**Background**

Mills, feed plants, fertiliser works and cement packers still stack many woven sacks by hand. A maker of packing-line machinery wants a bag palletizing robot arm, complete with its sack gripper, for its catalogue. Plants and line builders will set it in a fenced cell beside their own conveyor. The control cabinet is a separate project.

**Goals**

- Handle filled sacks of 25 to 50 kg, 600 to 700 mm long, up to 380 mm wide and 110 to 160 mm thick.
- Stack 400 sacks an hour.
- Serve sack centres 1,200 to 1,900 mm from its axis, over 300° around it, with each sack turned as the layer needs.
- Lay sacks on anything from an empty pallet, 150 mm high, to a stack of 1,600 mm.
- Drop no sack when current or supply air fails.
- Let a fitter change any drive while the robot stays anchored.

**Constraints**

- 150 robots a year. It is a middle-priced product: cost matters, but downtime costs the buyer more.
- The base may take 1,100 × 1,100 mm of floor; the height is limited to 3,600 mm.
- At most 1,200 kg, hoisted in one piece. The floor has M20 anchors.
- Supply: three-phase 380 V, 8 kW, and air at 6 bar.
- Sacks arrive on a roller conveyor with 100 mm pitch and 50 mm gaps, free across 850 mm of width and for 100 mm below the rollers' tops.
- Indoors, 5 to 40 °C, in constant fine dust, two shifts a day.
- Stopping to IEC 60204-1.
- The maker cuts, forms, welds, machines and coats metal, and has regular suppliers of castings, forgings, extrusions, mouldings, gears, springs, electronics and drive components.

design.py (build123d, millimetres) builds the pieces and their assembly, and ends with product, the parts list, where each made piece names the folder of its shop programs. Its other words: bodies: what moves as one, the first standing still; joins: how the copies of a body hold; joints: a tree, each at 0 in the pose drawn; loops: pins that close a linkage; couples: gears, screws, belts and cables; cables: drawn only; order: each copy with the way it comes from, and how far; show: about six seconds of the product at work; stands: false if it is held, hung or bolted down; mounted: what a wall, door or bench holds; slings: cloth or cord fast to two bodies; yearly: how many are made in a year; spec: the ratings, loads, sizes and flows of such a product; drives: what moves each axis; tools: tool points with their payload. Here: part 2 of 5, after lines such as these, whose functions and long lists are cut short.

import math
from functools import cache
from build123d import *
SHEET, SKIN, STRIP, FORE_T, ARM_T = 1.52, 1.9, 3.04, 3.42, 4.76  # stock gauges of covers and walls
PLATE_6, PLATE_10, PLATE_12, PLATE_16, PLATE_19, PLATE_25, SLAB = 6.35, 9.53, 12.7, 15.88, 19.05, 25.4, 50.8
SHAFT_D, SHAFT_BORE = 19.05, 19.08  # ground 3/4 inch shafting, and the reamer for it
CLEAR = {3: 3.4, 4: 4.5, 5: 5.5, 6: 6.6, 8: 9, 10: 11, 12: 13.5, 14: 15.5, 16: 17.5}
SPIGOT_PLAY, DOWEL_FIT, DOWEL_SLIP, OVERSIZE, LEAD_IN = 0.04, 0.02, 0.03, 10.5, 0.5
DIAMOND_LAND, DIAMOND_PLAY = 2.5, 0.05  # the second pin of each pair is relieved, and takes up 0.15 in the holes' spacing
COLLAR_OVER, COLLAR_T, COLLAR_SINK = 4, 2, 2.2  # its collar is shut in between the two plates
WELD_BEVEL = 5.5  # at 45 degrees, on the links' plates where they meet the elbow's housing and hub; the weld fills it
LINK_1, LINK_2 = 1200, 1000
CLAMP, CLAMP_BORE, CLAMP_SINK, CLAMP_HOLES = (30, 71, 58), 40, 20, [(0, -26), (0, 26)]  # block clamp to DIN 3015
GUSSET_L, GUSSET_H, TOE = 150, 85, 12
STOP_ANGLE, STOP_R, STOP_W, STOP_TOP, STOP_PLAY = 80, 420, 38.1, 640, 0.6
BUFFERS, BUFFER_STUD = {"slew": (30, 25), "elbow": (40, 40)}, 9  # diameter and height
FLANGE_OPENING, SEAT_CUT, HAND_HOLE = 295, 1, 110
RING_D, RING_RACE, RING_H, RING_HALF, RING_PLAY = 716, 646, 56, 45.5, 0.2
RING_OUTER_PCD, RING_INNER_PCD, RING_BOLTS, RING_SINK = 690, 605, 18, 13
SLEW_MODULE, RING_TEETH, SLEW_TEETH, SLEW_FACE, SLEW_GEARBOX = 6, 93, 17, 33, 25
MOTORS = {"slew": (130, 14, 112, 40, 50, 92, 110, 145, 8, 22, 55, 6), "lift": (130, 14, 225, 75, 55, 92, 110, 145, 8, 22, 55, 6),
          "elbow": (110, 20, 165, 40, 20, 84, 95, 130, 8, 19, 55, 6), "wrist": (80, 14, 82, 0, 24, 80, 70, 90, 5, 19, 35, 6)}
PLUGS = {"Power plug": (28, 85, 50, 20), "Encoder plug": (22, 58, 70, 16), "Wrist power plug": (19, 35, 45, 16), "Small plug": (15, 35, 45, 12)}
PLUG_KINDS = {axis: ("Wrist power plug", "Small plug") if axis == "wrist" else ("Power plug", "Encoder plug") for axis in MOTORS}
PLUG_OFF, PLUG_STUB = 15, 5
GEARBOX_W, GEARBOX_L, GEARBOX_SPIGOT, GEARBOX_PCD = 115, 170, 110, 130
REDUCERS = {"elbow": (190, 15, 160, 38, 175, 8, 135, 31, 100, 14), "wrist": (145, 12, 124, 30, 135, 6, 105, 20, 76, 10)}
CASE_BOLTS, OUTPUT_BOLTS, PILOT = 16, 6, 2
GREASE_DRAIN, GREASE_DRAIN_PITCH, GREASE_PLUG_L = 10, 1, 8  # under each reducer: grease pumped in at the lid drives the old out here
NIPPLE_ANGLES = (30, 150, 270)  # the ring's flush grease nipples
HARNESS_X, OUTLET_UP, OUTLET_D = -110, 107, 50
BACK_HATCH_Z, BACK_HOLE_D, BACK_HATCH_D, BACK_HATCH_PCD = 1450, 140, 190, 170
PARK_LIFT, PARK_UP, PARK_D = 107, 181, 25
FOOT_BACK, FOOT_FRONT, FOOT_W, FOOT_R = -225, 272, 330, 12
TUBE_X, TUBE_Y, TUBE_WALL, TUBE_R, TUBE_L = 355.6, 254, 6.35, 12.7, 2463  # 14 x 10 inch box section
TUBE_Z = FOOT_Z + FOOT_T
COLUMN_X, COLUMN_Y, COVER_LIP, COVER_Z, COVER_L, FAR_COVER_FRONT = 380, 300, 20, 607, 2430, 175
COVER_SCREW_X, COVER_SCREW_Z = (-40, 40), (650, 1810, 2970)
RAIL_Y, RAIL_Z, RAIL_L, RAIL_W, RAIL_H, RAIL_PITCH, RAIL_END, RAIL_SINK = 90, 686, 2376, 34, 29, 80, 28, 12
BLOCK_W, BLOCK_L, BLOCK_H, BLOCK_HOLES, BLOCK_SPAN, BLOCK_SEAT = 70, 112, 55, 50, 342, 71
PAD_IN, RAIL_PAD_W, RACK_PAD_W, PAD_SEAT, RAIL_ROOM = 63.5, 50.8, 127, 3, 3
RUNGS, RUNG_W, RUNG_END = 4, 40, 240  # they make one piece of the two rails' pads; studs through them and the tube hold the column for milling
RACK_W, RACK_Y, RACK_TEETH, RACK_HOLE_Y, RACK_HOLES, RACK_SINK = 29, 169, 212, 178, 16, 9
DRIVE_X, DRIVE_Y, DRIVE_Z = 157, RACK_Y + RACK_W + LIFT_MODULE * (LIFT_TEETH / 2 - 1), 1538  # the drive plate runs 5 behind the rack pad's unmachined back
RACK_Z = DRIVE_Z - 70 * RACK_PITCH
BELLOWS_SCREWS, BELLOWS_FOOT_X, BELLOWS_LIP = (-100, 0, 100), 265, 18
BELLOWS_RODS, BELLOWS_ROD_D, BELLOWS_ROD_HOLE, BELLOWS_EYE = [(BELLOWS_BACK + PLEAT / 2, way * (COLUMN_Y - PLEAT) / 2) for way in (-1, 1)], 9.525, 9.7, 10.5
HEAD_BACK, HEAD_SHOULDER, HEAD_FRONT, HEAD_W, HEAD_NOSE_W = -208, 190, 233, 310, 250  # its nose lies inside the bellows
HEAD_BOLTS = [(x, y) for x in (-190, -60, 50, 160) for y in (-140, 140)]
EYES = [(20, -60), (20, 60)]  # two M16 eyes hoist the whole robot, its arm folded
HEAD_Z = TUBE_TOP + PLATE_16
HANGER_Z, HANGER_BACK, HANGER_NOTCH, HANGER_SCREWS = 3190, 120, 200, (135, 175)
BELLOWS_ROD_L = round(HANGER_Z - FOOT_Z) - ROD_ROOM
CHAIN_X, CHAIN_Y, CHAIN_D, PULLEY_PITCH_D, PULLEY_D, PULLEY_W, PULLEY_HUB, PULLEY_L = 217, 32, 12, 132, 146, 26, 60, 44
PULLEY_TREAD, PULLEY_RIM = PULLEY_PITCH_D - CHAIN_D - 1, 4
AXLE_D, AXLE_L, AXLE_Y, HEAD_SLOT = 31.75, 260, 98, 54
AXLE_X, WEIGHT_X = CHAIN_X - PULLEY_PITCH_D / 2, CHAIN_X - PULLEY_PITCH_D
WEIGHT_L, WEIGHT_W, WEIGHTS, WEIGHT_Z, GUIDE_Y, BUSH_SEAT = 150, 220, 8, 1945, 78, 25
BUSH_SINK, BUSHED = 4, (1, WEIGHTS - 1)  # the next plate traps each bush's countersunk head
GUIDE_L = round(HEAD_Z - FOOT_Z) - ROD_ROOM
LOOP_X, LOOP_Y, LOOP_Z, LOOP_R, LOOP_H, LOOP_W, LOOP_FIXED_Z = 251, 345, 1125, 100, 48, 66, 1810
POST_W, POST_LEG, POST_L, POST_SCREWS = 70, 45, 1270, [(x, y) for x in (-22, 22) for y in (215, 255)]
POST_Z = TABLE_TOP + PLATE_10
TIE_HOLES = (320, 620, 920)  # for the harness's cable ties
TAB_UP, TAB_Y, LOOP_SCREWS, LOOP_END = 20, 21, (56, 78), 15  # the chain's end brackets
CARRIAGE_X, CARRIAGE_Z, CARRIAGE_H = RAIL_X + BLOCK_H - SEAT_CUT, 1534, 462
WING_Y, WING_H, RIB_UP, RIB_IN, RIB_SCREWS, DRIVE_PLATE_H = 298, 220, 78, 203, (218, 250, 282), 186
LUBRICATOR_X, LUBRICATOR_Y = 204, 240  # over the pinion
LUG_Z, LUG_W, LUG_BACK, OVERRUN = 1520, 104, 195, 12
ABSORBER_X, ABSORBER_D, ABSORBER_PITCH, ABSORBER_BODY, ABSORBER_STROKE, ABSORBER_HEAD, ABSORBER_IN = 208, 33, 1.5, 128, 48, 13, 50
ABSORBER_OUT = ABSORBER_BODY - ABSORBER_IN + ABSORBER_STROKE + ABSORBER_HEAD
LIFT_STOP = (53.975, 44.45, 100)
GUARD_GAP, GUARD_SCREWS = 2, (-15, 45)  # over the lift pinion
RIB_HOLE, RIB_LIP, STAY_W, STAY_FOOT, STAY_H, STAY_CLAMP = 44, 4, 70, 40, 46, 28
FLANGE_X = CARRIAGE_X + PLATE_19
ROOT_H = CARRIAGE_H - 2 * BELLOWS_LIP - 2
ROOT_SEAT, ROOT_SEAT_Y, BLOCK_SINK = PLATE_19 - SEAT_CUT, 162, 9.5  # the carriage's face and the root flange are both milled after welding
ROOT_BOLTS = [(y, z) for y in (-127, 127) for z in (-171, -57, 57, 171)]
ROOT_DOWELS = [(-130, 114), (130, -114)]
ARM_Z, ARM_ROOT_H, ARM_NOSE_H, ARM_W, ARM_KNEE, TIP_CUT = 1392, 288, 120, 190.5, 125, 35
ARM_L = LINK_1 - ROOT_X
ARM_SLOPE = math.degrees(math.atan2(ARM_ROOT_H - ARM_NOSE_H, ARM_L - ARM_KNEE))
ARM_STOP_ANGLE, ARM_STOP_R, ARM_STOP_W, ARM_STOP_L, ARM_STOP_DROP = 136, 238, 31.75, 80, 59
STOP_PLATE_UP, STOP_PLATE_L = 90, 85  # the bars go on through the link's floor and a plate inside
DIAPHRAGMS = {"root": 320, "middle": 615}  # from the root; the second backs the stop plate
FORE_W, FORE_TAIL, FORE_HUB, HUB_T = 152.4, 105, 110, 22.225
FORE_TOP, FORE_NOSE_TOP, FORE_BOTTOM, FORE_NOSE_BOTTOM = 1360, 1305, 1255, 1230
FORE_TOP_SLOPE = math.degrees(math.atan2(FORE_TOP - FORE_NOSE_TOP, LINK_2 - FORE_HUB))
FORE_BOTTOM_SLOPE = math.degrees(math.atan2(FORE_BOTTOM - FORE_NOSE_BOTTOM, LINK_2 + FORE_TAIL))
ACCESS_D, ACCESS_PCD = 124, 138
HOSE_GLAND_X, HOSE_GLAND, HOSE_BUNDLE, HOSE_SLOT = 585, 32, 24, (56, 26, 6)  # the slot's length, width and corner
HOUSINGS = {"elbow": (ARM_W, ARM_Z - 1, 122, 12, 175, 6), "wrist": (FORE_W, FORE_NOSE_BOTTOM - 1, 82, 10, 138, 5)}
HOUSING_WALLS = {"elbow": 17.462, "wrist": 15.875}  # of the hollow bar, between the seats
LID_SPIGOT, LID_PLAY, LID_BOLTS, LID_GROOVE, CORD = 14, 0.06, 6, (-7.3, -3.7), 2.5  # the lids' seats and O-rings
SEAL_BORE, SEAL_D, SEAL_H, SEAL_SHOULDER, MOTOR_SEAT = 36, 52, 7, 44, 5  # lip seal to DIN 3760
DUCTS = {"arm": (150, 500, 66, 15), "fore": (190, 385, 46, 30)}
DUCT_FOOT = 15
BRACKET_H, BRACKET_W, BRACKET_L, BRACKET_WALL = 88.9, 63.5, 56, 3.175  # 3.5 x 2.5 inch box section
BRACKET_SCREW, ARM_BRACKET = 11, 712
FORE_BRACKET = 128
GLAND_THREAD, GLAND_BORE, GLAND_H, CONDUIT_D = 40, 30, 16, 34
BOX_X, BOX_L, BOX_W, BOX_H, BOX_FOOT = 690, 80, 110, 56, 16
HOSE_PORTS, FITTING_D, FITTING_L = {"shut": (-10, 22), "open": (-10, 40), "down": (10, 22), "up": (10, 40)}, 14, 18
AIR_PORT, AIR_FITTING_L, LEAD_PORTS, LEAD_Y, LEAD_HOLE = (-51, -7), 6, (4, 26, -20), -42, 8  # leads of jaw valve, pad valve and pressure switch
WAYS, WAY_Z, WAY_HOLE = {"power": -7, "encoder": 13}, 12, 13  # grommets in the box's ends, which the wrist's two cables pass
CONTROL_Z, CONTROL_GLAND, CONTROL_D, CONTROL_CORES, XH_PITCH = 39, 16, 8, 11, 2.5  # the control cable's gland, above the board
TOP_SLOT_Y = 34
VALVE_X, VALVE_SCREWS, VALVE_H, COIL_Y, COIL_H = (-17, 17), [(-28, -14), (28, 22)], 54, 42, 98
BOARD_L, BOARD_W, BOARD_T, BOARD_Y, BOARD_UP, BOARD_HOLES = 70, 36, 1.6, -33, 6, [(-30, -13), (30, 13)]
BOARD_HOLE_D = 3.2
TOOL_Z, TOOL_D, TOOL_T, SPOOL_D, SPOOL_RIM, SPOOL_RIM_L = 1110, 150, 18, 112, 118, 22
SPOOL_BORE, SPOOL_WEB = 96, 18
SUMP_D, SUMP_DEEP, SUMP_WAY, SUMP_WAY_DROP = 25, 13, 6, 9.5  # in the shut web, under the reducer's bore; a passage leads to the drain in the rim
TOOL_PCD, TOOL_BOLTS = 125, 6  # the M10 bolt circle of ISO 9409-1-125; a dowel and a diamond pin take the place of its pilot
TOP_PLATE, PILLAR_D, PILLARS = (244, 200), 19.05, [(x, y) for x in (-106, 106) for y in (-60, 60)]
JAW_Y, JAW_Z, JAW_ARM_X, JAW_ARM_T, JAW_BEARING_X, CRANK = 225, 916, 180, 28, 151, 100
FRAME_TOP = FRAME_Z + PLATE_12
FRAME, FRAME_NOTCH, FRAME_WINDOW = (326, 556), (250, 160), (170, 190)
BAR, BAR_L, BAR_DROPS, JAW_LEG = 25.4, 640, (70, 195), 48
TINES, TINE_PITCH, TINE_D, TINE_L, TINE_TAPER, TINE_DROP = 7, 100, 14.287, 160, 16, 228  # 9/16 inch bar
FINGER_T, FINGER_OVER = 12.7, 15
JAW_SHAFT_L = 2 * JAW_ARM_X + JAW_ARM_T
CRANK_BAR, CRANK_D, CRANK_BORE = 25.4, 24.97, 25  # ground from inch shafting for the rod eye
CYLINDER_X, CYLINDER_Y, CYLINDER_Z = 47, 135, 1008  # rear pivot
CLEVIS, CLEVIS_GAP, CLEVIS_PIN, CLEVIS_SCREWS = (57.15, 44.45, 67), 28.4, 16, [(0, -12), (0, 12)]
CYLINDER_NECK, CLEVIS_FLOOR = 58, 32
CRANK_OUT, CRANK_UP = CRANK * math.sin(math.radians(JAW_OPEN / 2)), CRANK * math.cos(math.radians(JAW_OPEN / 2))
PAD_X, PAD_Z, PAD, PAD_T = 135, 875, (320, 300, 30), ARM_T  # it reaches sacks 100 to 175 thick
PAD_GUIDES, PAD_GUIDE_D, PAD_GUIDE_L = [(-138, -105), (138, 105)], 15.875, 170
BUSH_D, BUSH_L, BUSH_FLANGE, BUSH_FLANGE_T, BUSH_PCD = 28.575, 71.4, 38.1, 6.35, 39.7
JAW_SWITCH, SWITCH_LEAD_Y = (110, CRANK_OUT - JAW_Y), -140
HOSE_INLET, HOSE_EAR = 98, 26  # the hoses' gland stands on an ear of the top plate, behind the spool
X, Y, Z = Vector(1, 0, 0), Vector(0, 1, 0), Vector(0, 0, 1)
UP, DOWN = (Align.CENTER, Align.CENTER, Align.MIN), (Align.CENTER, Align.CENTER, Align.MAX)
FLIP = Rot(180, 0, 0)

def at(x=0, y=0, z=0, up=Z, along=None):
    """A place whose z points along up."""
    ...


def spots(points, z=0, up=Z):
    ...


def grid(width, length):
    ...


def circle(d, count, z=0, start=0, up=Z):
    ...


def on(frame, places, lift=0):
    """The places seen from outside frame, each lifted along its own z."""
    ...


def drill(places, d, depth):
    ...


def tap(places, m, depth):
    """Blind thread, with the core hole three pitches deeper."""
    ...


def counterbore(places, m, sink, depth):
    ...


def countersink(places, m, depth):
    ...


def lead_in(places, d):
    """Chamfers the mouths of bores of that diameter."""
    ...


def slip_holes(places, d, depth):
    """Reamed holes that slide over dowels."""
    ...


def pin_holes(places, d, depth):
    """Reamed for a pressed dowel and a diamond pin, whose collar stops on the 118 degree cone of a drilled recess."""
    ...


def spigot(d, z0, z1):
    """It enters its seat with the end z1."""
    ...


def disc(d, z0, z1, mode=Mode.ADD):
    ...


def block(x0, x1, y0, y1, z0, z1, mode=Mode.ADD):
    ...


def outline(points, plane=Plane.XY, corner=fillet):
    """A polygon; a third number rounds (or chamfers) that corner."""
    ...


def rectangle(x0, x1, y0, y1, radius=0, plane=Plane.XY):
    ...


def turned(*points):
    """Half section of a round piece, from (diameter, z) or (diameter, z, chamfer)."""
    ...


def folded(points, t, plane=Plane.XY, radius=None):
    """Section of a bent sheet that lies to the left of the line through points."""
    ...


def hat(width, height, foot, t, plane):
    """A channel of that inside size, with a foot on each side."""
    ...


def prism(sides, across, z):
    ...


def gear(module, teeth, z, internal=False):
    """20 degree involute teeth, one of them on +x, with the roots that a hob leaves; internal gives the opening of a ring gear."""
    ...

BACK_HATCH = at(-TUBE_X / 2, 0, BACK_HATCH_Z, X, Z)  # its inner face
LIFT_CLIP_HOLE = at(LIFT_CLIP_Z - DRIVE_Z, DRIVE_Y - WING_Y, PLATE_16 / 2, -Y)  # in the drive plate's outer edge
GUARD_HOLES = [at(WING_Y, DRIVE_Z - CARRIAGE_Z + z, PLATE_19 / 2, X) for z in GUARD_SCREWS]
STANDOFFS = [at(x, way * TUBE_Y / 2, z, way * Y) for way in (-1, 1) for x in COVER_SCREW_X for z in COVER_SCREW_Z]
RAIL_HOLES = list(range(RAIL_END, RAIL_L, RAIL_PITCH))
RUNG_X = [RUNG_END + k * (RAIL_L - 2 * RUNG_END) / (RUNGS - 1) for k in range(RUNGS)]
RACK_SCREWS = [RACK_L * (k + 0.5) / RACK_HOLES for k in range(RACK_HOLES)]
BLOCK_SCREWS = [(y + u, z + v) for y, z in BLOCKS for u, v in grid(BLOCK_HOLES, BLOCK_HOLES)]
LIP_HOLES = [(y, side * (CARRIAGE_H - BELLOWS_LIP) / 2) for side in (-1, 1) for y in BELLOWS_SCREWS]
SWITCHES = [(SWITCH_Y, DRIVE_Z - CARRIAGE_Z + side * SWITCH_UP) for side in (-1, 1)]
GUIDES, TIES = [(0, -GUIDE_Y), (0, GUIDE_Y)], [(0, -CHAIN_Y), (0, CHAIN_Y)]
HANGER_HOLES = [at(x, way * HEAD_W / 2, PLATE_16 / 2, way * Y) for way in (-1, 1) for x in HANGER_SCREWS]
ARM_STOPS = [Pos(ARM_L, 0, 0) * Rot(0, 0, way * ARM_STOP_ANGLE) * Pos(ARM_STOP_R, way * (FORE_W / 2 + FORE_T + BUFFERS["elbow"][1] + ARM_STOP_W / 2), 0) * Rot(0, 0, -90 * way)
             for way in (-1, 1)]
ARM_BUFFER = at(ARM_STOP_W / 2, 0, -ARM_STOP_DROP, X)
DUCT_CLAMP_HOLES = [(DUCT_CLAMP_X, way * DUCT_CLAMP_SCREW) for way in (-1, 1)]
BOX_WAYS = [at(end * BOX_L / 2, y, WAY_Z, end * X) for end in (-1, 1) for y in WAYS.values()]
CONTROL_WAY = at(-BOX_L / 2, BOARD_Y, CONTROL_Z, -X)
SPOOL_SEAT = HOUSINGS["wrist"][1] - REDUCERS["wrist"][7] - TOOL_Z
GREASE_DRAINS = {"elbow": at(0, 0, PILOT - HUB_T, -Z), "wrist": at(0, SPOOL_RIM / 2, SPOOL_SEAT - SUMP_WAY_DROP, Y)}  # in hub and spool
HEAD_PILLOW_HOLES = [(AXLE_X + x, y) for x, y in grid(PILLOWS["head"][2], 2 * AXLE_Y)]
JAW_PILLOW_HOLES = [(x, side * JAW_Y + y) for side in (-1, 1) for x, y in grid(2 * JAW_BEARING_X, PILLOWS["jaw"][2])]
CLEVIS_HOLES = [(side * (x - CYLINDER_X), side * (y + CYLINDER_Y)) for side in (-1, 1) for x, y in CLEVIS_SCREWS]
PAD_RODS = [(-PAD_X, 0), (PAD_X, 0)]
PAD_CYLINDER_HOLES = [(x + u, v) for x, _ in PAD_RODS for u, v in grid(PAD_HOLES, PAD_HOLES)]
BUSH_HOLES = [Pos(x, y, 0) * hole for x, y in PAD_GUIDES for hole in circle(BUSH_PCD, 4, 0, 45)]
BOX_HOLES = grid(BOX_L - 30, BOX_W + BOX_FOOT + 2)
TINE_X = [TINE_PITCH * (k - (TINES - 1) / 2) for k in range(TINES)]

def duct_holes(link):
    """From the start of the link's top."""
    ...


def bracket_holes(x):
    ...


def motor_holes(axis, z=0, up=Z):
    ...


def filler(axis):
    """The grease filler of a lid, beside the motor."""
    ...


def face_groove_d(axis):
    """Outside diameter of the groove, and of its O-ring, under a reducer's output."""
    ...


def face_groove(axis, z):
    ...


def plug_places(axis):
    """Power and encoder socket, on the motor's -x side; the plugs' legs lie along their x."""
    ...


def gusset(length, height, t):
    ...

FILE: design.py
def make_column_tube():
    hatch = Pos(0, 0, -TUBE_Z) * BACK_HATCH * FLIP
    with BuildPart() as tube:
        with BuildSketch():
            RectangleRounded(TUBE_X, TUBE_Y, TUBE_R)
            RectangleRounded(TUBE_X - 2 * TUBE_WALL, TUBE_Y - 2 * TUBE_WALL, TUBE_R - TUBE_WALL, mode=Mode.SUBTRACT)
        extrude(amount=TUBE_L)
        drill([at(HARNESS_X, TUBE_Y / 2, OUTLET_UP, Y)], OUTLET_D, TUBE_WALL)
        drill(on(Pos(0, 0, -TUBE_Z), STANDOFFS), 5, TUBE_WALL)
        drill([hatch], BACK_HOLE_D, TUBE_WALL)
        drill(on(hatch, circle(BACK_HATCH_PCD, 4, 0, 45)), 5, TUBE_WALL)
        drill([at(way * TUBE_X / 2, 0, CARRIAGE_Z + PARK_LIFT + PARK_UP - TUBE_Z, way * X) for way in (-1, 1)], PARK_D, TUBE_WALL)
        drill([at(TUBE_X / 2, 0, RAIL_Z + x - TUBE_Z, X) for x in RUNG_X], CLEAR[8], TUBE_X)
    return tube.part


def make_back_hatch():
    """Carries the harness's upper clamp, and shows the counterweight and its chains."""
    with BuildPart() as hatch:
        disc(BACK_HATCH_D, -ARM_T, 0)
        drill(circle(BACK_HATCH_PCD, 4, 0, 45), CLEAR[5], ARM_T)
        drill(spots(CLAMP_HOLES), 6, ARM_T)
    return hatch.part


def make_rack_pad():
    """A ladder that carries both rails and the rack, on seats milled in one setting. The far rail lies against a shoulder; the near one is lined up from it."""
    rack_holes, half = [RACK_Z - RAIL_Z + x for x in RACK_SCREWS], RAIL_W / 2
    with BuildPart() as pad:
        with BuildSketch():
            for y0, y1 in ((-PAD_IN - RACK_PAD_W, -PAD_IN), (PAD_IN, PAD_IN + RAIL_PAD_W)):
                with Locations((0, y0)):
                    Rectangle(RAIL_L, y1 - y0, align=Align.MIN)
            with Locations(*((x, 0) for x in RUNG_X)):
                Rectangle(RUNG_W, 2 * PAD_IN)
            with Locations((RAIL_L / 2, -(TUBE_Y / 2 + RACK_Y) / 2 + 8)), GridLocations(RAIL_L / 12, 1, 12, 1):
                SlotOverall(150, 34, mode=Mode.SUBTRACT)
        extrude(amount=PLATE_12)
        for y0, y1 in ((-PAD_IN - RACK_PAD_W, -RACK_Y), (-RAIL_Y - half - RAIL_ROOM, half - RAIL_Y), (RAIL_Y - half - RAIL_ROOM, PAD_IN + RAIL_PAD_W)):
            block(0, RAIL_L, y0, y1, PLATE_12 - PAD_SEAT, PLATE_12, Mode.SUBTRACT)
        drill(spots([(x, y) for x in RAIL_HOLES for y in (-RAIL_Y, RAIL_Y)] + [(x, -RACK_HOLE_Y) for x in rack_holes], PLATE_12), 8, PLATE_12)
        drill(spots([(x, 0) for x in RUNG_X], PLATE_12), CLEAR[8], PLATE_12)
    return pad.part


@cache
def make_lift_stop():
    """Welded along the tube; z is its shock absorber's axis."""
    (deep, wide, high), back, thread = LIFT_STOP, TUBE_X / 2 - ABSORBER_X, ABSORBER_IN + 2 * ABSORBER_PITCH
    with BuildPart() as stop:
        block(back, back + deep, -wide / 2, wide / 2, -high, 0)
        drill([Pos()], ABSORBER_D, thread)
        drill([Pos()], ABSORBER_D - ABSORBER_PITCH, thread + 3 * ABSORBER_PITCH)
    return stop.part


def make_column_collar():
    """Open to the front, where rails and bellows pass."""
    side = [(HEAD_BACK, HEAD_W / 2, 12), (TUBE_X / 2, HEAD_W / 2, 8), (TUBE_X / 2, TUBE_Y / 2 - TUBE_WALL, 3), (TUBE_WALL - TUBE_X / 2, TUBE_Y / 2 - TUBE_WALL, 8)]
    with BuildPart() as collar:
        extrude(outline([(x, -y, r) for x, y, r in side[::-1]] + side), PLATE_16)
        drill(spots(HEAD_BOLTS, PLATE_16), 10, PLATE_16)
    return collar.part


def make_head_plate():
    side = [(HEAD_BACK, HEAD_W / 2, 12), (HEAD_SHOULDER, HEAD_W / 2, 5), (HEAD_SHOULDER, HEAD_NOSE_W / 2, 2), (HEAD_FRONT, HEAD_NOSE_W / 2, 5), (HEAD_FRONT, HEAD_SLOT, 5),
            (WEIGHT_X - 12, HEAD_SLOT, 10)]
    with BuildPart() as head:
        extrude(outline([(x, -y, r) for x, y, r in side[::-1]] + side), PLATE_16)
        drill(spots(HEAD_BOLTS, PLATE_16), CLEAR[10], PLATE_16)
        drill(spots(HEAD_PILLOW_HOLES, PLATE_16), 12, PLATE_16)
        drill(spots(EYES, PLATE_16), 16, PLATE_16)
        countersink(on(Pos(WEIGHT_X, 0, PLATE_16), spots(GUIDES)), 8, PLATE_16)
        tap(HANGER_HOLES, 5, 11)
    return head.part


def make_bellows_hanger():
    """Straddles the head plate, whose underside is z = 0."""
    half, high = HEAD_W / 2, HANGER_Z - HEAD_Z
    with BuildPart() as hanger:
        extrude(folded([(-half, 0), (-half, high), (half, high), (half, 0)], STRIP, Plane.YZ.offset(HANGER_BACK), ARM_T), FOOT_FRONT + 3 - HANGER_BACK, dir=X)
        extrude(rectangle(0, HANGER_NOTCH, -HEAD_SLOT, HEAD_SLOT, 8, Plane.XY.offset(high)), STRIP, mode=Mode.SUBTRACT)  # for the pulleys
        drill(spots([(BELLOWS_FOOT_X, y) for y in BELLOWS_SCREWS], high + STRIP), 5, STRIP)
        drill(on(Pos(), HANGER_HOLES, STRIP) + spots(BELLOWS_RODS, high + STRIP), CLEAR[5], STRIP)
    return hanger.part


@cache
def make_bellows_rod():
    """Hangs from the hanger by a screw, and stands in a hole of the foot."""
    with BuildPart() as rod:
        disc(BELLOWS_ROD_D, -BELLOWS_ROD_L, 0)
        chamfer(rod.edges().group_by(Axis.Z)[0], LEAD_IN)
        tap([Pos()], 5, 12)
    return rod.part


def side_cover(front, outlet):
    """Its face is z = 0, its lips point to +z; y runs up the column on the far cover, and down it on the near one."""
    back = -COLUMN_X / 2
    with BuildPart() as cover:
        extrude(folded([(back, COVER_LIP), (back, 0), (front, 0), (front, COVER_LIP)], SHEET, Plane.XZ, 3), COVER_L, dir=Y)
        side = -1 if outlet is None else 1
        drill(spots([(x, z - COVER_Z if side > 0 else COVER_L + COVER_Z - z) for x in COVER_SCREW_X for z in COVER_SCREW_Z], SHEET), CLEAR[5], SHEET)
        if outlet:
            drill([Pos(HARNESS_X, outlet - COVER_Z, SHEET)], OUTLET_D + 20, SHEET)
    return cover.part


def make_near_cover():
    return side_cover(COLUMN_X / 2, None)


def make_far_cover():
    return side_cover(FAR_COVER_FRONT, TUBE_Z + OUTLET_UP)


@cache
def make_weight_plate():
    with BuildPart() as plate:
        extrude(rectangle(-WEIGHT_L / 2, WEIGHT_L / 2, -WEIGHT_W / 2, WEIGHT_W / 2, 15), SLAB)
        with Locations(*spots(GUIDES, SLAB)):
            CounterSinkHole(BUSH_SEAT / 2, BUSH_SEAT / 2 + BUSH_SINK, SLAB, 90)
        drill(spots(TIES, SLAB), CLEAR[16], SLAB)
    return plate.part


@cache
def make_weight_bush():
    bore, seat, head, top = SHAFT_D + 0.25, BUSH_SEAT + 0.08, 31, BUSH_SINK - 0.2
    with BuildPart() as bush:
        revolve(turned((bore, -36), (seat, -36, 0.8), (seat, (seat - BUSH_SEAT) / 2), (head, (head - BUSH_SEAT) / 2), (head, top), (bore, top, 0.8)), Axis.Z)
    return bush.part


@cache
def make_guide_rod():
    with BuildPart() as rod:
        disc(SHAFT_D, -GUIDE_L, 0)
        tap([Pos()], 8, 20)
    return rod.part


@cache
def make_pulley():
    """Flanged for a leaf chain; the origin is the chain's middle."""
    half, gap, end = PULLEY_W / 2, PULLEY_W / 2 - PULLEY_RIM, PULLEY_L - PULLEY_W / 2
    with BuildPart() as pulley:
        revolve(turned((AXLE_D + 0.03, -half, 0.5), (PULLEY_D, -half, 1), (PULLEY_D, -gap), (PULLEY_TREAD, -gap), (PULLEY_TREAD, gap), (PULLEY_D, gap),
                       (PULLEY_D, half, 1), (PULLEY_HUB, half), (PULLEY_HUB, end, 1), (AXLE_D + 0.03, end, 0.5)), Axis.Z)
        drill([at(PULLEY_HUB / 2, 0, (half + end) / 2, X)], 8, PULLEY_HUB / 2)
    return pulley.part


def make_pulley_axle():
    with BuildPart() as axle:
        revolve(turned((0, -AXLE_L / 2), (AXLE_D, -AXLE_L / 2, 1), (AXLE_D, AXLE_L / 2, 1), (0, AXLE_L / 2)), Axis.Z)
    return axle.part


def make_chain_post():
    half = POST_W / 2
    with BuildPart() as post:
        extrude(folded([(-POST_LEG, -half), (0, -half), (0, half), (-POST_LEG, half)], STRIP, radius=ARM_T), POST_L)
        drill([at(0, y, LOOP_FIXED_Z + TAB_UP - POST_Z, X) for y in (-TAB_Y, TAB_Y)], CLEAR[5], STRIP)
        drill([at(14 - POST_LEG, half, z, Y) for z in TIE_HOLES], 6, POST_W)
    return post.part


def make_post_foot():
    with BuildPart() as foot:
        extrude(rectangle(-38, 38, POST_SCREWS[0][1] - 18 - LOOP_Y, POST_W / 2 + 6, 6), PLATE_10)
        drill(on(Pos(0, -LOOP_Y, PLATE_10), spots(POST_SCREWS)), CLEAR[8], PLATE_10)
    return foot.part


# ================================================================ Carriage
def make_carriage_plate():
    x, y, low, high = COLUMN_Y / 2, CARRIAGE_H / 2, DRIVE_Z - CARRIAGE_Z - WING_H / 2, DRIVE_Z - CARRIAGE_Z + WING_H / 2
    with BuildPart() as plate:
        extrude(outline([(-x, -y), (x, -y), (x, low, 15), (WING_Y, low, 10), (WING_Y, high, 10), (x, high, 15), (x, y), (-x, y)]), PLATE_19)
        for rail in (-RAIL_Y, RAIL_Y):  # seats for the guide blocks
            block(rail - BLOCK_SEAT / 2, rail + BLOCK_SEAT / 2, -y, y, 0, SEAT_CUT, Mode.SUBTRACT)
        block(-x, ROOT_SEAT_Y, -(ROOT_H + 1) / 2, (ROOT_H + 1) / 2, ROOT_SEAT, PLATE_19, Mode.SUBTRACT)  # seat for the root flange
        counterbore(spots(BLOCK_SCREWS, PLATE_19), 8, BLOCK_SINK, PLATE_19)
        drill(spots(ROOT_BOLTS, PLATE_19), 16, PLATE_19)
        pin_holes(spots(ROOT_DOWELS, ROOT_SEAT), 12, PLATE_19)
        drill(spots(LIP_HOLES, PLATE_19), 5, PLATE_19)
        drill([Pos(0, PARK_UP, PLATE_19)], PARK_D, PLATE_19)
        drill(spots(SWITCHES, PLATE_19), 12, PLATE_19)  # M12 x 1
        tap(GUARD_HOLES, 4, 10)
    return plate.part


def make_chain_lug():
    """Takes the counterweight's chains and meets the shock absorbers; the origin lies between the chains."""
    with BuildPart() as lug:
        extrude(outline([(LUG_BACK - CHAIN_X, -LUG_W / 2, 8), (CARRIAGE_X - CHAIN_X, -LUG_W / 2), (CARRIAGE_X - CHAIN_X, LUG_W / 2), (LUG_BACK - CHAIN_X, LUG_W / 2, 8)]), PLATE_19)
        drill(spots(TIES, PLATE_19), CLEAR[16], PLATE_19)
    return lug.part


@cache
def make_drive_rib():
    """Holds the drive plate; its ear takes the cable chain, whose axis is the origin."""
    back, front, inner, wing = DRIVE_X + PLATE_16 - LOOP_X, CARRIAGE_X - LOOP_X, RIB_IN - LOOP_Y, WING_Y - LOOP_Y
    with BuildPart() as rib:
        extrude(outline([(back, inner), (front, inner), (front, wing), (44, wing, 5), (44, 50, 8), (-39, 50, 8), (-39, wing, 8), (back, wing)]), PLATE_16)
        drill([Pos(0, 0, PLATE_16)], RIB_HOLE, PLATE_16)
        drill(spots(grid(*LOOP_SCREWS), PLATE_16), 6, PLATE_16)
        drill([Pos(LUBRICATOR_X - LOOP_X, LUBRICATOR_Y - LOOP_Y, PLATE_16)], 10, PLATE_16)  # M10 x 1
        tap([at(back, y - LOOP_Y, PLATE_16 / 2, -X) for y in RIB_SCREWS], 8, 18)
    return rib.part


def make_clamp_stay():
    """Stands on the lower rib; x runs up from the middle of the harness's clamp."""
    side = [(-STAY_CLAMP, STAY_FOOT / 2), (-CLAMP[0] / 2, STAY_W / 2, 5), (STAY_H - STAY_CLAMP, STAY_W / 2, 5)]
    with BuildPart() as stay:
        extrude(outline([(x, -y, *r) for x, y, *r in side] + side[::-1]), -PLATE_6)
        drill(spots(CLAMP_HOLES), 6, PLATE_6)
    return stay.part


def make_drive_plate():
    """Its oversize holes set the pinion's backlash."""
    half = WING_Y - DRIVE_Y
    with BuildPart() as plate:
        extrude(rectangle(-DRIVE_PLATE_H / 2, DRIVE_PLATE_H / 2, -half, half, 8), PLATE_16)
        drill([Pos(0, 0, PLATE_16)], GEARBOX_SPIGOT, PLATE_16)
        counterbore(circle(GEARBOX_PCD, 4, PLATE_16, 45), 8, 9, PLATE_16)
        drill(spots([(x, DRIVE_Y - y) for x in (-RIB_UP, RIB_UP) for y in RIB_SCREWS], PLATE_16), OVERSIZE, PLATE_16)
        tap([LIFT_CLIP_HOLE], 6, 11)
    return plate.part


def make_pinion_guard():
    """Closes the room between the two ribs; x is measured from the slew axis."""
    half = RIB_UP - PLATE_16 / 2 - GUARD_GAP
    with BuildPart() as guard:
        extrude(rectangle(DRIVE_X + PLATE_16 + GUARD_GAP, FLANGE_X, -half, half, 4), SKIN)
        drill(spots([(CARRIAGE_X + PLATE_19 / 2, -z) for z in GUARD_SCREWS], SKIN), CLEAR[4], SKIN)
    return guard.part


# ================================================================ First link
def make_root_flange():
    """Faced from 3/4 inch plate after welding."""
    with BuildPart() as flange:
        extrude(rectangle(-COLUMN_Y / 2, COLUMN_Y / 2, -ROOT_H / 2, ROOT_H / 2, 6), PLATE_16)
        extrude(rectangle(-70, 70, -110, 110, 30), PLATE_16, mode=Mode.SUBTRACT)
        drill(spots(ROOT_BOLTS, PLATE_16), CLEAR[16], PLATE_16)
        slip_holes(spots(ROOT_DOWELS, 0, -Z), 12, PLATE_16)
        drill([Pos(0, PARK_UP, PLATE_16)], PARK_D, PLATE_16)
    return flange.part


def wrap(tail, length, width, t, side):
    """Both webs and the round nose of a link, rolled from one blank; side is their outline."""
    with BuildPart() as skin:
        with BuildSketch(Plane.XY.offset(-50)):
            for half, mode in ((width / 2 + t, Mode.ADD), (width / 2, Mode.SUBTRACT)):
                with Locations((length, 0)):
                    Circle(half, mode=mode)
                    Rectangle(length + tail, 2 * half, align=(Align.MAX, Align.CENTER), mode=mode)
        extrude(amount=400)
        extrude(outline(side, Plane.XZ), width, both=True, mode=Mode.INTERSECT)
    return skin.part


def make_arm_wrap():
    end = ARM_L + ARM_W
    return wrap(0, ARM_L, ARM_W, ARM_T, [(0, 0), (end, 0), (end, ARM_NOSE_H), (ARM_L - ARM_KNEE, ARM_NOSE_H), (0, ARM_ROOT_H)])


def stop_holes():
    """Square holes for the elbow's two stops."""
    with Locations(*(stop * Pos(STOP_PLAY / 2, 0, 0) for stop in ARM_STOPS)):
        Box(ARM_STOP_W + STOP_PLAY, ARM_STOP_W + STOP_PLAY, PLATE_6, align=UP, mode=Mode.SUBTRACT)


def housing_seam(place):
    """Cuts a plate round the elbow's housing, with the weld's bevel on its outer face."""
    with Locations(place):
        CounterSinkHole(ARM_W / 2, ARM_W / 2 + WELD_BEVEL, PLATE_6, 90)


def make_arm_bottom():
    with BuildPart() as plate:
        block(0, ARM_L - TIP_CUT, -ARM_W / 2, ARM_W / 2, 0, PLATE_6)
        housing_seam(at(ARM_L, 0, 0, -Z))
        drill([Pos(150, 0, PLATE_6)], 10, PLATE_6)  # vent
        stop_holes()
    return plate.part


def make_stop_plate():
    start = DIAPHRAGMS["middle"] + ARM_T
    with BuildPart() as plate:
        block(start, start + STOP_PLATE_L, -ARM_W / 2, ARM_W / 2, 0, ARM_T)
        stop_holes()
    return plate.part


def make_arm_top():
    slope = math.radians(ARM_SLOPE)
    start = (PLATE_6 * math.sin(slope), ARM_ROOT_H - PLATE_6 * math.sin(slope) * math.tan(slope))
    deck = Pos(0, 0, ARM_ROOT_H) * Rot(0, ARM_SLOPE, 0)
    with BuildPart() as plate:
        extrude(folded([(ARM_L - TIP_CUT, ARM_NOSE_H), (ARM_L - ARM_KNEE, ARM_NOSE_H), start], PLATE_6, Plane.XZ, 6), ARM_W / 2, both=True)
        housing_seam(Pos(ARM_L, 0, ARM_NOSE_H))
        drill(on(deck, spots(DUCT_CLAMP_HOLES + duct_holes("arm") + bracket_holes(ARM_BRACKET))), 4, PLATE_6)
    return plate.part


def diaphragm(x):
    slope = math.radians(ARM_SLOPE)
    height = ARM_ROOT_H - (x + ARM_T) * math.tan(slope) - PLATE_6 / math.cos(slope) - PLATE_6
    with BuildPart() as plate:
        extrude(outline([(-ARM_W / 2, 0, 8), (ARM_W / 2, 0, 8), (ARM_W / 2, height, 8), (-ARM_W / 2, height, 8)], corner=chamfer), ARM_T)
        extrude(rectangle(35 - ARM_W / 2, ARM_W / 2 - 35, 35, height - 35, 30), ARM_T, mode=Mode.SUBTRACT)
    return plate.part


def make_root_diaphragm():
    return diaphragm(DIAPHRAGMS["root"])


def make_middle_diaphragm():
    return diaphragm(DIAPHRAGMS["middle"])


@cache
def make_lower_gusset():
    return gusset(95, 68, PLATE_10)


@cache
def make_side_gusset():
    return gusset(75, 48, PLATE_10)


@cache
def make_upper_gusset():
    fall = 52 * math.tan(math.radians(ARM_SLOPE))
    with BuildPart() as plate:
        extrude(outline([(0, 0), (52, -fall), (52, TOE - fall), (TOE, 62), (0, 62)]), PLATE_10)
    return plate.part


@cache
def make_elbow_stop():
    """z = 0 is the first link's underside."""
    half = ARM_STOP_W / 2
    with BuildPart() as stop:
        block(-half, half, -half, half, -ARM_STOP_L, STOP_PLATE_UP + ARM_T + 8)
        tap([ARM_BUFFER], 8, BUFFER_STUD + 3)
    return stop.part


def housing_seats(axis):
    """Depth of the reducer's seat and of the lid's."""
    return REDUCERS[axis][3] + 1, LID_SPIGOT + 1


def housing(axis):
    """Hollow bar; its faces and the seats for the reducer's spigot below and the lid's above are cut after welding."""
    d, _, length, _, lid_pcd, lid_screw = HOUSINGS[axis]
    seat, _, pcd, screw = REDUCERS[axis][2:6]
    bore, (low, high) = d - 2 * HOUSING_WALLS[axis], housing_seats(axis)
    with BuildPart() as tube:
        revolve(turned((seat, 0, 2 * LEAD_IN), (d, 0), (d, length), (seat, length, 2 * LEAD_IN), (seat, length - high), (bore, length - high), (bore, low), (seat, low)), Axis.Z)
        tap(circle(pcd, CASE_BOLTS, 0, 0, -Z), screw, 2 * screw + 4)
        tap(circle(lid_pcd, LID_BOLTS, length), lid_screw, 2 * lid_screw + 4)
    return tube.part

def lid(axis):
    """Centres the motor over the reducer, and keeps the grease in with an O-ring and a lip seal."""
    d, _, _, t, pcd, screw = HOUSINGS[axis]
    bore, seat, motor_screw = REDUCERS[axis][2], MOTORS[axis][6], MOTORS[axis][8]
    neck, groove, (low, high), floor = bore - LID_PLAY, bore - 1.6 * CORD, LID_GROOVE, t - MOTOR_SEAT
    with BuildPart() as cover:
        revolve(turned((SEAL_SHOULDER, -LID_SPIGOT), (neck, -LID_SPIGOT, 1), (neck, low), (groove, low), (groove, high), (neck, high), (neck, 0), (d, 0), (d, t, 1.5),
                       (seat, t, LEAD_IN), (seat, floor), (SEAL_D, floor, LEAD_IN), (SEAL_D, floor - SEAL_H - 1), (SEAL_SHOULDER, floor - SEAL_H - 1)), Axis.Z)
        counterbore(circle(pcd, LID_BOLTS, t), screw, screw + 0.5, t)
        tap(motor_holes(axis, t), motor_screw, 2 * motor_screw + 2)  # blind, so that no grease passes
        drill([filler(axis)], 12, t + LID_SPIGOT)  # M12 x 1.5
    return cover.part


def make_elbow_housing():
    return housing("elbow")


def make_wrist_housing():
    return housing("wrist")


def make_elbow_lid():
    return lid("elbow")


def make_wrist_lid():
    return lid("wrist")


def duct(link):
    start, length, width, height = DUCTS[link]
    with BuildPart() as channel:
        extrude(hat(width, height, DUCT_FOOT, SHEET, Plane.YZ), length, dir=X)
        drill(on(Pos(-start, 0, SHEET), spots(duct_holes(link))), CLEAR[4], SHEET)
    return channel.part


def make_arm_duct():
    return duct("arm")


def make_fore_duct():
    return duct("fore")


@cache
def make_conduit_bracket():
    with BuildPart() as bracket:
        with BuildSketch(Plane.YZ):
            with Locations((0, BRACKET_H / 2)):
                RectangleRounded(BRACKET_W, BRACKET_H, 2 * BRACKET_WALL)
                RectangleRounded(BRACKET_W - 2 * BRACKET_WALL, BRACKET_H - 2 * BRACKET_WALL, BRACKET_WALL, mode=Mode.SUBTRACT)
        extrude(amount=BRACKET_L / 2, both=True)
        drill([Pos(0, 0, BRACKET_H)], GLAND_THREAD + 0.5, BRACKET_WALL)
        drill(spots(bracket_holes(0), BRACKET_WALL), CLEAR[4], BRACKET_WALL)
    return bracket.part


# ================================================================ Second link
def make_fore_wrap():
    """z = 0 is the lower edge of its nose."""
    end, top, nose = LINK_2 + FORE_W, FORE_TOP - FORE_NOSE_BOTTOM, FORE_NOSE_TOP - FORE_NOSE_BOTTOM
    return wrap(FORE_TAIL, LINK_2, FORE_W, FORE_T, [(-FORE_TAIL, FORE_BOTTOM - FORE_NOSE_BOTTOM), (LINK_2, 0), (end, 0), (end, nose), (LINK_2, nose), (FORE_HUB, top), (-FORE_TAIL, top)])


def make_elbow_hub():
    """z = 0 is the seat of the reducer's output."""
    output, _, pcd, screw = REDUCERS["elbow"][6:]
    with BuildPart() as hub:
        block(-FORE_TAIL, FORE_HUB, -FORE_W / 2, FORE_W / 2, PILOT - HUB_T, PILOT)
        disc(output, 0, PILOT, Mode.SUBTRACT)
        lead_in([Pos(0, 0, PILOT)], output)
        face_groove("elbow", 0)
        drill(circle(pcd, OUTPUT_BOLTS), CLEAR[screw], HUB_T)
        drill([GREASE_DRAINS["elbow"]], GREASE_DRAIN, HUB_T)  # M10 x 1
    return hub.part


def make_fore_top():
    """Its upper face is z = 0."""
    slope = math.radians(FORE_TOP_SLOPE)
    start = PLATE_6 * math.tan(slope)
    centre = (LINK_2 - FORE_HUB - FORE_W / 2) / math.cos(slope) + FORE_W / 2 + 0.4
    with BuildPart() as plate:
        block(start, centre - TIP_CUT, -FORE_W / 2, FORE_W / 2, -PLATE_6, 0)
        chamfer(plate.edges().group_by(Axis.Z)[-1].sort_by(Axis.X)[0], WELD_BEVEL)
        drill([Pos(centre, 0, 0)], FORE_W + 0.8, PLATE_6)
        with BuildSketch():
            with Locations((BOX_X, TOP_SLOT_Y)):
                RectangleRounded(*HOSE_SLOT)
        extrude(amount=-PLATE_6, mode=Mode.SUBTRACT)
        drill(spots(duct_holes("fore") + bracket_holes(FORE_BRACKET)) + on(Pos(BOX_X, 0, 0), spots(BOX_HOLES)), 4, PLATE_6)
        drill(on(Pos(BOX_X, BOARD_Y, 0), spots(BOARD_HOLES)), 3, PLATE_6)
    return plate.part


def make_fore_bottom():
    slope = math.radians(FORE_BOTTOM_SLOPE)
    centre = (LINK_2 + FORE_TAIL - FORE_W / 2) / math.cos(slope) - ARM_T * math.tan(slope) + FORE_W / 2 + 0.2
    with BuildPart() as plate:
        block(FORE_T + 0.01, centre - TIP_CUT, -FORE_W / 2, FORE_W / 2, 0, ARM_T)
        drill([Pos(centre, 0, ARM_T)], FORE_W + 0.4, ARM_T)
        drill([Pos(FORE_TAIL, 0, ARM_T)], ACCESS_D, ARM_T)
        drill([Pos(FORE_TAIL + HOSE_GLAND_X, 0, ARM_T)], HOSE_GLAND, ARM_T)  # M32 x 1.5
        drill(on(Pos(FORE_TAIL, 0, ARM_T), circle(ACCESS_PCD, 4, 0, 45)), 4, ARM_T)
    return plate.part


FORE_DIAPHRAGM_X = ARM_STOP_R - ARM_T / 2
FORE_DIAPHRAGM_Z = FORE_BOTTOM - (FORE_TAIL + FORE_DIAPHRAGM_X) * math.tan(math.radians(FORE_BOTTOM_SLOPE)) + ARM_T / math.cos(math.radians(FORE_BOTTOM_SLOPE))


def make_fore_diaphragm():
    """Backs the webs where the elbow's buffers meet them"""
    slope, half = math.radians(FORE_TOP_SLOPE), FORE_W / 2
    height = FORE_TOP - (FORE_DIAPHRAGM_X + ARM_T - FORE_HUB) * math.tan(slope) - PLATE_6 / math.cos(slope) - FORE_DIAPHRAGM_Z
    with BuildPart() as plate:
        extrude(outline([(-half, 0, 8), (half, 0, 8), (half, height, 8), (-half, height, 8)], corner=chamfer), ARM_T)
    return plate.part


def make_fore_tail():
    with BuildPart() as plate:
        block(-FORE_W / 2, FORE_W / 2, 0, FORE_TOP + PILOT - HUB_T - FORE_BOTTOM, 0, FORE_T)
    return plate.part


def make_access_cover():
    with BuildPart() as cover:
        disc(FORE_W, 0, SHEET)
        drill(circle(ACCESS_PCD, 4, SHEET, 45), CLEAR[4], SHEET)
    return cover.part


def make_valve_box():
    """Shuts the board in, and carries the valves. Its ends lap its sides; seams, manifold and foot are bedded in sealant."""
    half, side, gap = BOX_L / 2, BOX_W / 2, 2 * SHEET + 0.5
    (x0, y0), (x1, y1), room = HOSE_PORTS["shut"], HOSE_PORTS["up"], FITTING_D / 2 + 1
    with BuildPart() as box:
        extrude(hat(BOX_W - 2 * SHEET, BOX_H - SHEET, BOX_FOOT, SHEET, Plane.YZ), half - gap, both=True)
        extrude(folded([(half, 0), (half, BOX_H), (-half, BOX_H), (-half, 0)], SHEET, Plane.XZ), side - gap, both=True)
        for x, y in ((-half, -side), (half - SHEET, side - SHEET)):
            block(x, x + SHEET, -side, side, 0, BOX_H - gap)
            block(SHEET + 0.1 - half, half - SHEET - 0.1, y, y + SHEET, gap, BOX_H - gap)
        extrude(rectangle(x0 - room, x1 + room, y0 - room, y1 + room, room, Plane.XY.offset(BOX_H)), -SHEET, mode=Mode.SUBTRACT)
        drill(BOX_WAYS, WAY_HOLE, SHEET)
        drill([CONTROL_WAY], CONTROL_GLAND + 0.5, SHEET)
        drill(spots([(x, LEAD_Y) for x in LEAD_PORTS], BOX_H), LEAD_HOLE, SHEET)
        drill(spots(VALVE_SCREWS, BOX_H), CLEAR[4], SHEET)
        drill(spots(BOX_HOLES, SHEET), CLEAR[4], SHEET)
    return box.part


def make_valve_board():
    with BuildPart() as board:
        with BuildSketch():
            Rectangle(BOARD_L, BOARD_W)
        extrude(amount=BOARD_T)
        drill(spots(BOARD_HOLES, BOARD_T), BOARD_HOLE_D, BOARD_T)
    return board.part


# ================================================================ Wrist and gripper
def spool_section():
    output, top = REDUCERS["wrist"][6], SPOOL_SEAT + PILOT
    web, sump = SPOOL_SEAT - SPOOL_WEB, SPOOL_SEAT - SUMP_DEEP
    return turned((SPOOL_BORE, 0, 1), (TOOL_D, 0, 0.5), (TOOL_D, TOOL_T - 6), (TOOL_D - 12, TOOL_T), (SPOOL_D, TOOL_T), (SPOOL_D, top - SPOOL_RIM_L), (SPOOL_RIM, top - SPOOL_RIM_L),
                  (SPOOL_RIM, top, 0.5), (output, top, 0.5), (output, SPOOL_SEAT), (SUMP_D, SPOOL_SEAT), (SUMP_D, sump), (0, sump), (0, web), (SPOOL_BORE, web))


def make_wrist_spool():
    pcd, screw = REDUCERS["wrist"][8:]
    with BuildPart() as spool:
        revolve(spool_section(), Axis.Z)
        face_groove("wrist", SPOOL_SEAT)
        drill(circle(pcd, OUTPUT_BOLTS, SPOOL_SEAT), CLEAR[screw], SPOOL_WEB)
        drill([GREASE_DRAINS["wrist"]], GREASE_DRAIN, GREASE_PLUG_L + 2)  # M10 x 1
        drill([GREASE_DRAINS["wrist"]], GREASE_DRAIN - GREASE_DRAIN_PITCH, GREASE_PLUG_L + 2 + 3 * GREASE_DRAIN_PITCH)
        drill([GREASE_DRAINS["wrist"]], SUMP_WAY, SPOOL_RIM / 2)
        drill(circle(TOOL_PCD, TOOL_BOLTS, TOOL_T), 10, TOOL_T)
        pin_holes(circle(TOOL_PCD, 2, 0, 90, -Z), 8, TOOL_T)
    return spool.part


def make_top_plate():
    x, y = TOP_PLATE[0] / 2, TOP_PLATE[1] / 2
    side = [(x, -y, 8), (x, y, 8), (2 * HOSE_EAR, y, 10), (HOSE_EAR, HOSE_INLET + HOSE_EAR, 15)]
    with BuildPart() as plate:
        extrude(outline(side + [(-x, y, r) for x, y, r in side[::-1]]), PLATE_12)
        disc(SPOOL_BORE - 6, 0, PLATE_12, Mode.SUBTRACT)
        drill(circle(TOOL_PCD, TOOL_BOLTS, PLATE_12) + spots(PILLARS, PLATE_12), CLEAR[10], PLATE_12)
        slip_holes(circle(TOOL_PCD, 2, PLATE_12, 90), 8, PLATE_12)
        drill([Pos(0, HOSE_INLET, PLATE_12)], HOSE_GLAND, PLATE_12)  # M32 x 1.5
    return plate.part


@cache
def make_pillar():
    length = TOOL_Z - PLATE_12 - FRAME_TOP
    with BuildPart() as pillar:
        revolve(turned((0, 0), (PILLAR_D, 0, 0.5), (PILLAR_D, length, 0.5), (0, length)), Axis.Z)
        tap([Pos(0, 0, length), FLIP], 10, 22)
    return pillar.part


def make_gripper_frame():
    with BuildPart() as frame:
        with BuildSketch():
            RectangleRounded(*FRAME, 8)
            RectangleRounded(*FRAME_WINDOW, 20, mode=Mode.SUBTRACT)
            with GridLocations(1, FRAME[1], 1, 2):
                RectangleRounded(*FRAME_NOTCH, 20, mode=Mode.SUBTRACT)
        extrude(amount=PLATE_12)
        drill(spots(PILLARS + CLEVIS_HOLES, PLATE_12), CLEAR[10], PLATE_12)
        drill(spots(JAW_PILLOW_HOLES, PLATE_12), 8, PLATE_12)
        drill(spots(PAD_CYLINDER_HOLES, PLATE_12), CLEAR[6], PLATE_12)
        drill(spots(PAD_RODS, PLATE_12), 15, PLATE_12)
        drill(spots([JAW_SWITCH, (-JAW_SWITCH[0], -JAW_SWITCH[1])], PLATE_12), 12, PLATE_12)  # M12 x 1
        drill(spots([(way * JAW_SWITCH[0], way * SWITCH_LEAD_Y) for way in (-1, 1)], PLATE_12), CLEAR[6], PLATE_12)
        drill(spots(PAD_GUIDES, PLATE_12), math.ceil(BUSH_D), PLATE_12)
        drill(on(Pos(), BUSH_HOLES, PLATE_12), 4, PLATE_12)
    return frame.part


@cache
def make_clevis():
    width, deep, high = CLEVIS
    pin = CYLINDER_Z - FRAME_TOP
    with BuildPart() as clevis:
        Box(*CLEVIS, align=UP)
        block(-CLEVIS_GAP / 2, CLEVIS_GAP / 2, -deep, deep, CLEVIS_FLOOR, high, Mode.SUBTRACT)
        chamfer([e for e in clevis.edges().group_by(Axis.Z)[-1].filter_by(Axis.Y) if abs(e.center().X) < CLEVIS_GAP], 2 * LEAD_IN)
        drill([at(width / 2, 0, pin, X)], CLEVIS_PIN, width)
        tap(spots(CLEVIS_SCREWS, 0, -Z), 10, 20)
    return clevis.part


@cache
def make_jaw_arm():
    """A bell crank: x points outward, the crank stands up and the leg hangs down."""
    top, foot, pins = BAR / 2 - BAR_DROPS[0], -BAR_DROPS[1] - BAR / 2, [(0, 0), (CRANK_OUT, CRANK_UP)]
    with BuildPart() as arm:
        extrude(outline([(-28, -12, 20), (BAR, top + 18, 12), (BAR, foot, 2), (JAW_LEG, foot, 8), (JAW_LEG, -35, 40), (30, 15, 30), (CRANK_OUT + 26, CRANK_UP + 8, 17),
                         (CRANK_OUT - 6, CRANK_UP + 27, 17)]), JAW_ARM_T)
        for pin, bore in zip(pins, (SHAFT_BORE, CRANK_BORE)):
            drill(spots([pin], JAW_ARM_T), bore, JAW_ARM_T)
            lead_in(spots([pin], JAW_ARM_T) + spots([pin], 0, -Z), bore)
        drill([at(JAW_LEG, -drop, JAW_ARM_T / 2, X) for drop in BAR_DROPS], CLEAR[8], JAW_LEG - BAR)
    return arm.part


def shaft(d):
    with BuildPart() as rod:
        disc(d, -JAW_SHAFT_L / 2, JAW_SHAFT_L / 2)
        chamfer(rod.edges().filter_by(GeomType.CIRCLE), LEAD_IN)
        tap([Pos(0, 0, JAW_SHAFT_L / 2), at(0, 0, -JAW_SHAFT_L / 2, -Z)], 10, 20)
    return rod.part


@cache
def make_jaw_shaft():
    return shaft(SHAFT_D)


@cache
def make_crank_rod():
    return shaft(CRANK_D)


@cache
def make_jaw_bar():
    with BuildPart() as bar:
        Box(BAR_L, BAR, BAR, align=UP)
        drill(spots([(x, 0) for x in TINE_X], BAR), 6, BAR)
        drill(spots([(-JAW_ARM_X, 0), (JAW_ARM_X, 0)], BAR), 8, BAR)
    return bar.part


@cache
def make_finger():
    """The origin is the tine's axis; y runs up to the bars."""
    with BuildPart() as finger:
        block(-BAR / 2, BAR / 2, -FINGER_OVER, TINE_DROP - BAR_DROPS[0] + FINGER_OVER, 0, FINGER_T)
        drill(spots([(0, TINE_DROP - drop) for drop in BAR_DROPS], FINGER_T), CLEAR[6], FINGER_T)
        drill([Pos(0, 0, FINGER_T)], CLEAR[8], FINGER_T)
    return finger.part


@cache
def make_tine():
    """Tapered and blunt, so that it snags no sack."""
    with BuildPart() as tine:
        revolve(turned((0, 0), (TINE_D, 0), (TINE_D, TINE_L - TINE_TAPER), (9, TINE_L - 2), (5, TINE_L), (0, TINE_L)), Axis.Z)
        tap([FLIP], 8, 20)
    return tine.part


def make_pad():
    length, width, rim = PAD
    with BuildPart() as pad:
        extrude(folded([(-width / 2, rim), (-width / 2, 0), (width / 2, 0), (width / 2, rim)], PAD_T, Plane.YZ, 1.5 * PAD_T), length / 2, both=True)
        drill(spots(PAD_RODS + PAD_GUIDES, PAD_T), CLEAR[8], PAD_T)
    return pad.part


@cache
def make_pad_guide():
    with BuildPart() as rod:
        revolve(turned((0, 0), (PAD_GUIDE_D, 0), (PAD_GUIDE_D, PAD_GUIDE_L, LEAD_IN), (0, PAD_GUIDE_L)), Axis.Z)
        tap([FLIP], 8, 16)
    return rod.part

# ================================================================ Bought parts
CAP_HEADS = {3: (5.5, 2.5), 4: (7, 3), 5: (8.5, 4), 6: (10, 5), 8: (13, 6), 10: (16, 8), 12: (18, 10), 14: (21, 12), 16: (24, 14)}
BUTTON_HEADS = {4: (7.6, 2.2, 2.5), 5: (9.5, 2.75, 3), 6: (10.5, 3.3, 4), 8: (14, 4.4, 5)}


@cache
def make_screw(standard, m, length):
    with BuildPart() as screw:
        disc(m, -length, 0)
        if standard == "ISO4762":
            head, key = CAP_HEADS[m]
            revolve(turned((0, 0), (head, 0), (head, m, m / 10), (0, m)), Axis.Z)
            extrude(prism(6, key, m), -m / 2, mode=Mode.SUBTRACT)
        elif standard == "ISO7380":
            head, high, key = BUTTON_HEADS[m]
            revolve(turned((0, 0), (head, 0), (head, 0.15 * high), (0.8 * head, 0.65 * high), (0.45 * head, high), (0, high)), Axis.Z)
            extrude(prism(6, key, high), -0.6 * high, mode=Mode.SUBTRACT)
        elif standard == "ISO10642":
            revolve(turned((0, 0), (2.24 * m, 0), (m, -0.62 * m), (0, -0.62 * m)), Axis.Z)
            extrude(prism(6, 0.6 * m, 0), -0.4 * m, mode=Mode.SUBTRACT)
        elif standard == "ISO4026":
            extrude(prism(6, m / 2, 0), -0.4 * m, mode=Mode.SUBTRACT)
    return screw.part


@cache
def make_nut(m, across, high):
    with BuildPart() as nut:
        extrude(prism(6, across, 0), high)
        disc(m, 0, high, Mode.SUBTRACT)
    return nut.part


@cache
def make_ring(bore, outside, high):
    with BuildPart() as ring:
        disc(outside, 0, high)
        disc(bore, 0, high, Mode.SUBTRACT)
    return ring.part


@cache
def make_dowel(d, length):
    with BuildPart() as pin:
        revolve(turned((0, 0), (d, 0, d / 10), (d, length, d / 10), (0, length)), Axis.Z)
    return pin.part


@cache
def make_diamond_pin(d, length):
    """Pressed in up to its collar; the lands of its head face along y."""
    r, land, seat = (d - DIAMOND_PLAY) / 2, DIAMOND_LAND / 2, length / 2 - COLLAR_SINK
    edge = math.sqrt(r ** 2 - land ** 2)
    with BuildPart() as pin:
        revolve(turned((0, seat), (2 * r, seat), (2 * r, length, d / 10), (0, length)), Axis.Z)
        extrude(outline([(way * x, way * y) for way in (1, -1) for x, y in ((0.7 * r, 0), (land, edge), (land, d), (-land, d), (-land, edge))]), length, mode=Mode.INTERSECT)
        revolve(turned((0, 0), (d, 0, d / 10), (d, seat), (0, seat)), Axis.Z)
        disc(d + COLLAR_OVER, seat, seat + COLLAR_T)
    return pin.part


@cache
def make_lifting_eye():
    with BuildPart() as eye:
        revolve(turned((0, -27), (16, -27), (16, 0), (35, 0), (35, 6), (24, 13), (0, 13)), Axis.Z)
        with Locations(at(0, 0, 30.5, X)):
            Torus(24.5, 6)
    return eye.part


@cache
def make_o_ring(axis):
    with BuildPart() as ring:
        Torus((REDUCERS[axis][2] - 0.6 * CORD) / 2, CORD / 2)
    return ring.part


@cache
def make_output_ring(axis):
    with BuildPart() as ring:
        Torus((face_groove_d(axis) - CORD) / 2, CORD / 2)
    return ring.part


@cache
def make_buffer(axis):
    d, high = BUFFERS[axis]
    with BuildPart() as buffer:
        revolve(turned((0, -BUFFER_STUD), (8, -BUFFER_STUD), (8, 0), (d, 0), (d, high, 3), (0, high)), Axis.Z)
    return buffer.part


@cache
def make_shock_absorber():
    """Its rod is out; it moves only past the lift's range."""
    front = ABSORBER_BODY - ABSORBER_IN
    with BuildPart() as absorber:
        revolve(turned((0, -ABSORBER_IN), (ABSORBER_D, -ABSORBER_IN, 1), (ABSORBER_D, front, 1), (10, front), (10, front + ABSORBER_STROKE), (25, front + ABSORBER_STROKE),
                       (25, ABSORBER_OUT, 1), (0, ABSORBER_OUT)), Axis.Z)
    return absorber.part


def race(play):
    """The V of the slewing ring's raceway."""
    return [(RING_RACE + play + d, RING_H / 2 + z) for d, z in ((0, -9), (18, 0), (0, 9))]


def make_outer_ring():
    with BuildPart() as ring:
        revolve(turned((RING_D, RING_HALF, 1), (RING_D, 0, 1), (RING_RACE, 0, 0.3), *race(0), (RING_RACE, RING_HALF)), Axis.Z)
        counterbore(circle(RING_OUTER_PCD, RING_BOLTS, RING_HALF), 12, RING_SINK, RING_HALF)
        with Locations(*(Rot(0, 0, angle) * at(RING_D / 2, 0, RING_H / 2, X) for angle in NIPPLE_ANGLES)):
            disc(10, -1, 4)
    return ring.part


INNER_RING_THREADS = (circle(RING_INNER_PCD, RING_BOLTS, RING_H), 12, 22)


def make_inner_ring():
    low = RING_H - RING_HALF
    with BuildPart() as ring:
        revolve(turned((0, low), (RING_RACE - RING_PLAY, low), *race(-RING_PLAY), (RING_RACE - RING_PLAY, RING_H, 0.3), (0, RING_H)), Axis.Z)
        extrude(gear(SLEW_MODULE, RING_TEETH, low, internal=True), RING_HALF, mode=Mode.SUBTRACT)
        drill(*INNER_RING_THREADS)
    return ring.part


def motor_section(axis, width, z):
    """A square whose corners are cut back to let a key reach the flange's screws."""
    frame, pcd, screw = MOTORS[axis][0], MOTORS[axis][7], MOTORS[axis][8]
    with BuildSketch(Plane.XY.offset(z)) as sketch:
        Rectangle(width, width)
        Circle(min(pcd / 2 + 6, 0.58 * width), mode=Mode.INTERSECT)
        if width > 0.8 * frame:
            with PolarLocations(pcd / 2 + 2, 4, 45):
                Circle(screw + 3, mode=Mode.SUBTRACT)
    return sketch.sketch


def make_motor_flange(axis):
    frame, flange, *_, seat, _, screw, shaft, _, _ = MOTORS[axis]
    with BuildPart() as shield:
        with BuildSketch() as sketch:
            Rectangle(frame, frame)
            chamfer(sketch.vertices(), frame / 25)
        extrude(amount=flange)
        spigot(seat, 0, -3)
        disc(shaft + 3.1, -3, flange, Mode.SUBTRACT)
        drill(motor_holes(axis, flange), CLEAR[screw], flange)
    return shield.part


def plug_threads(axis, k):
    return plug_places(axis)[k:k + 1], PLUGS[PLUG_KINDS[axis][k]][3], PLUG_STUB + 1
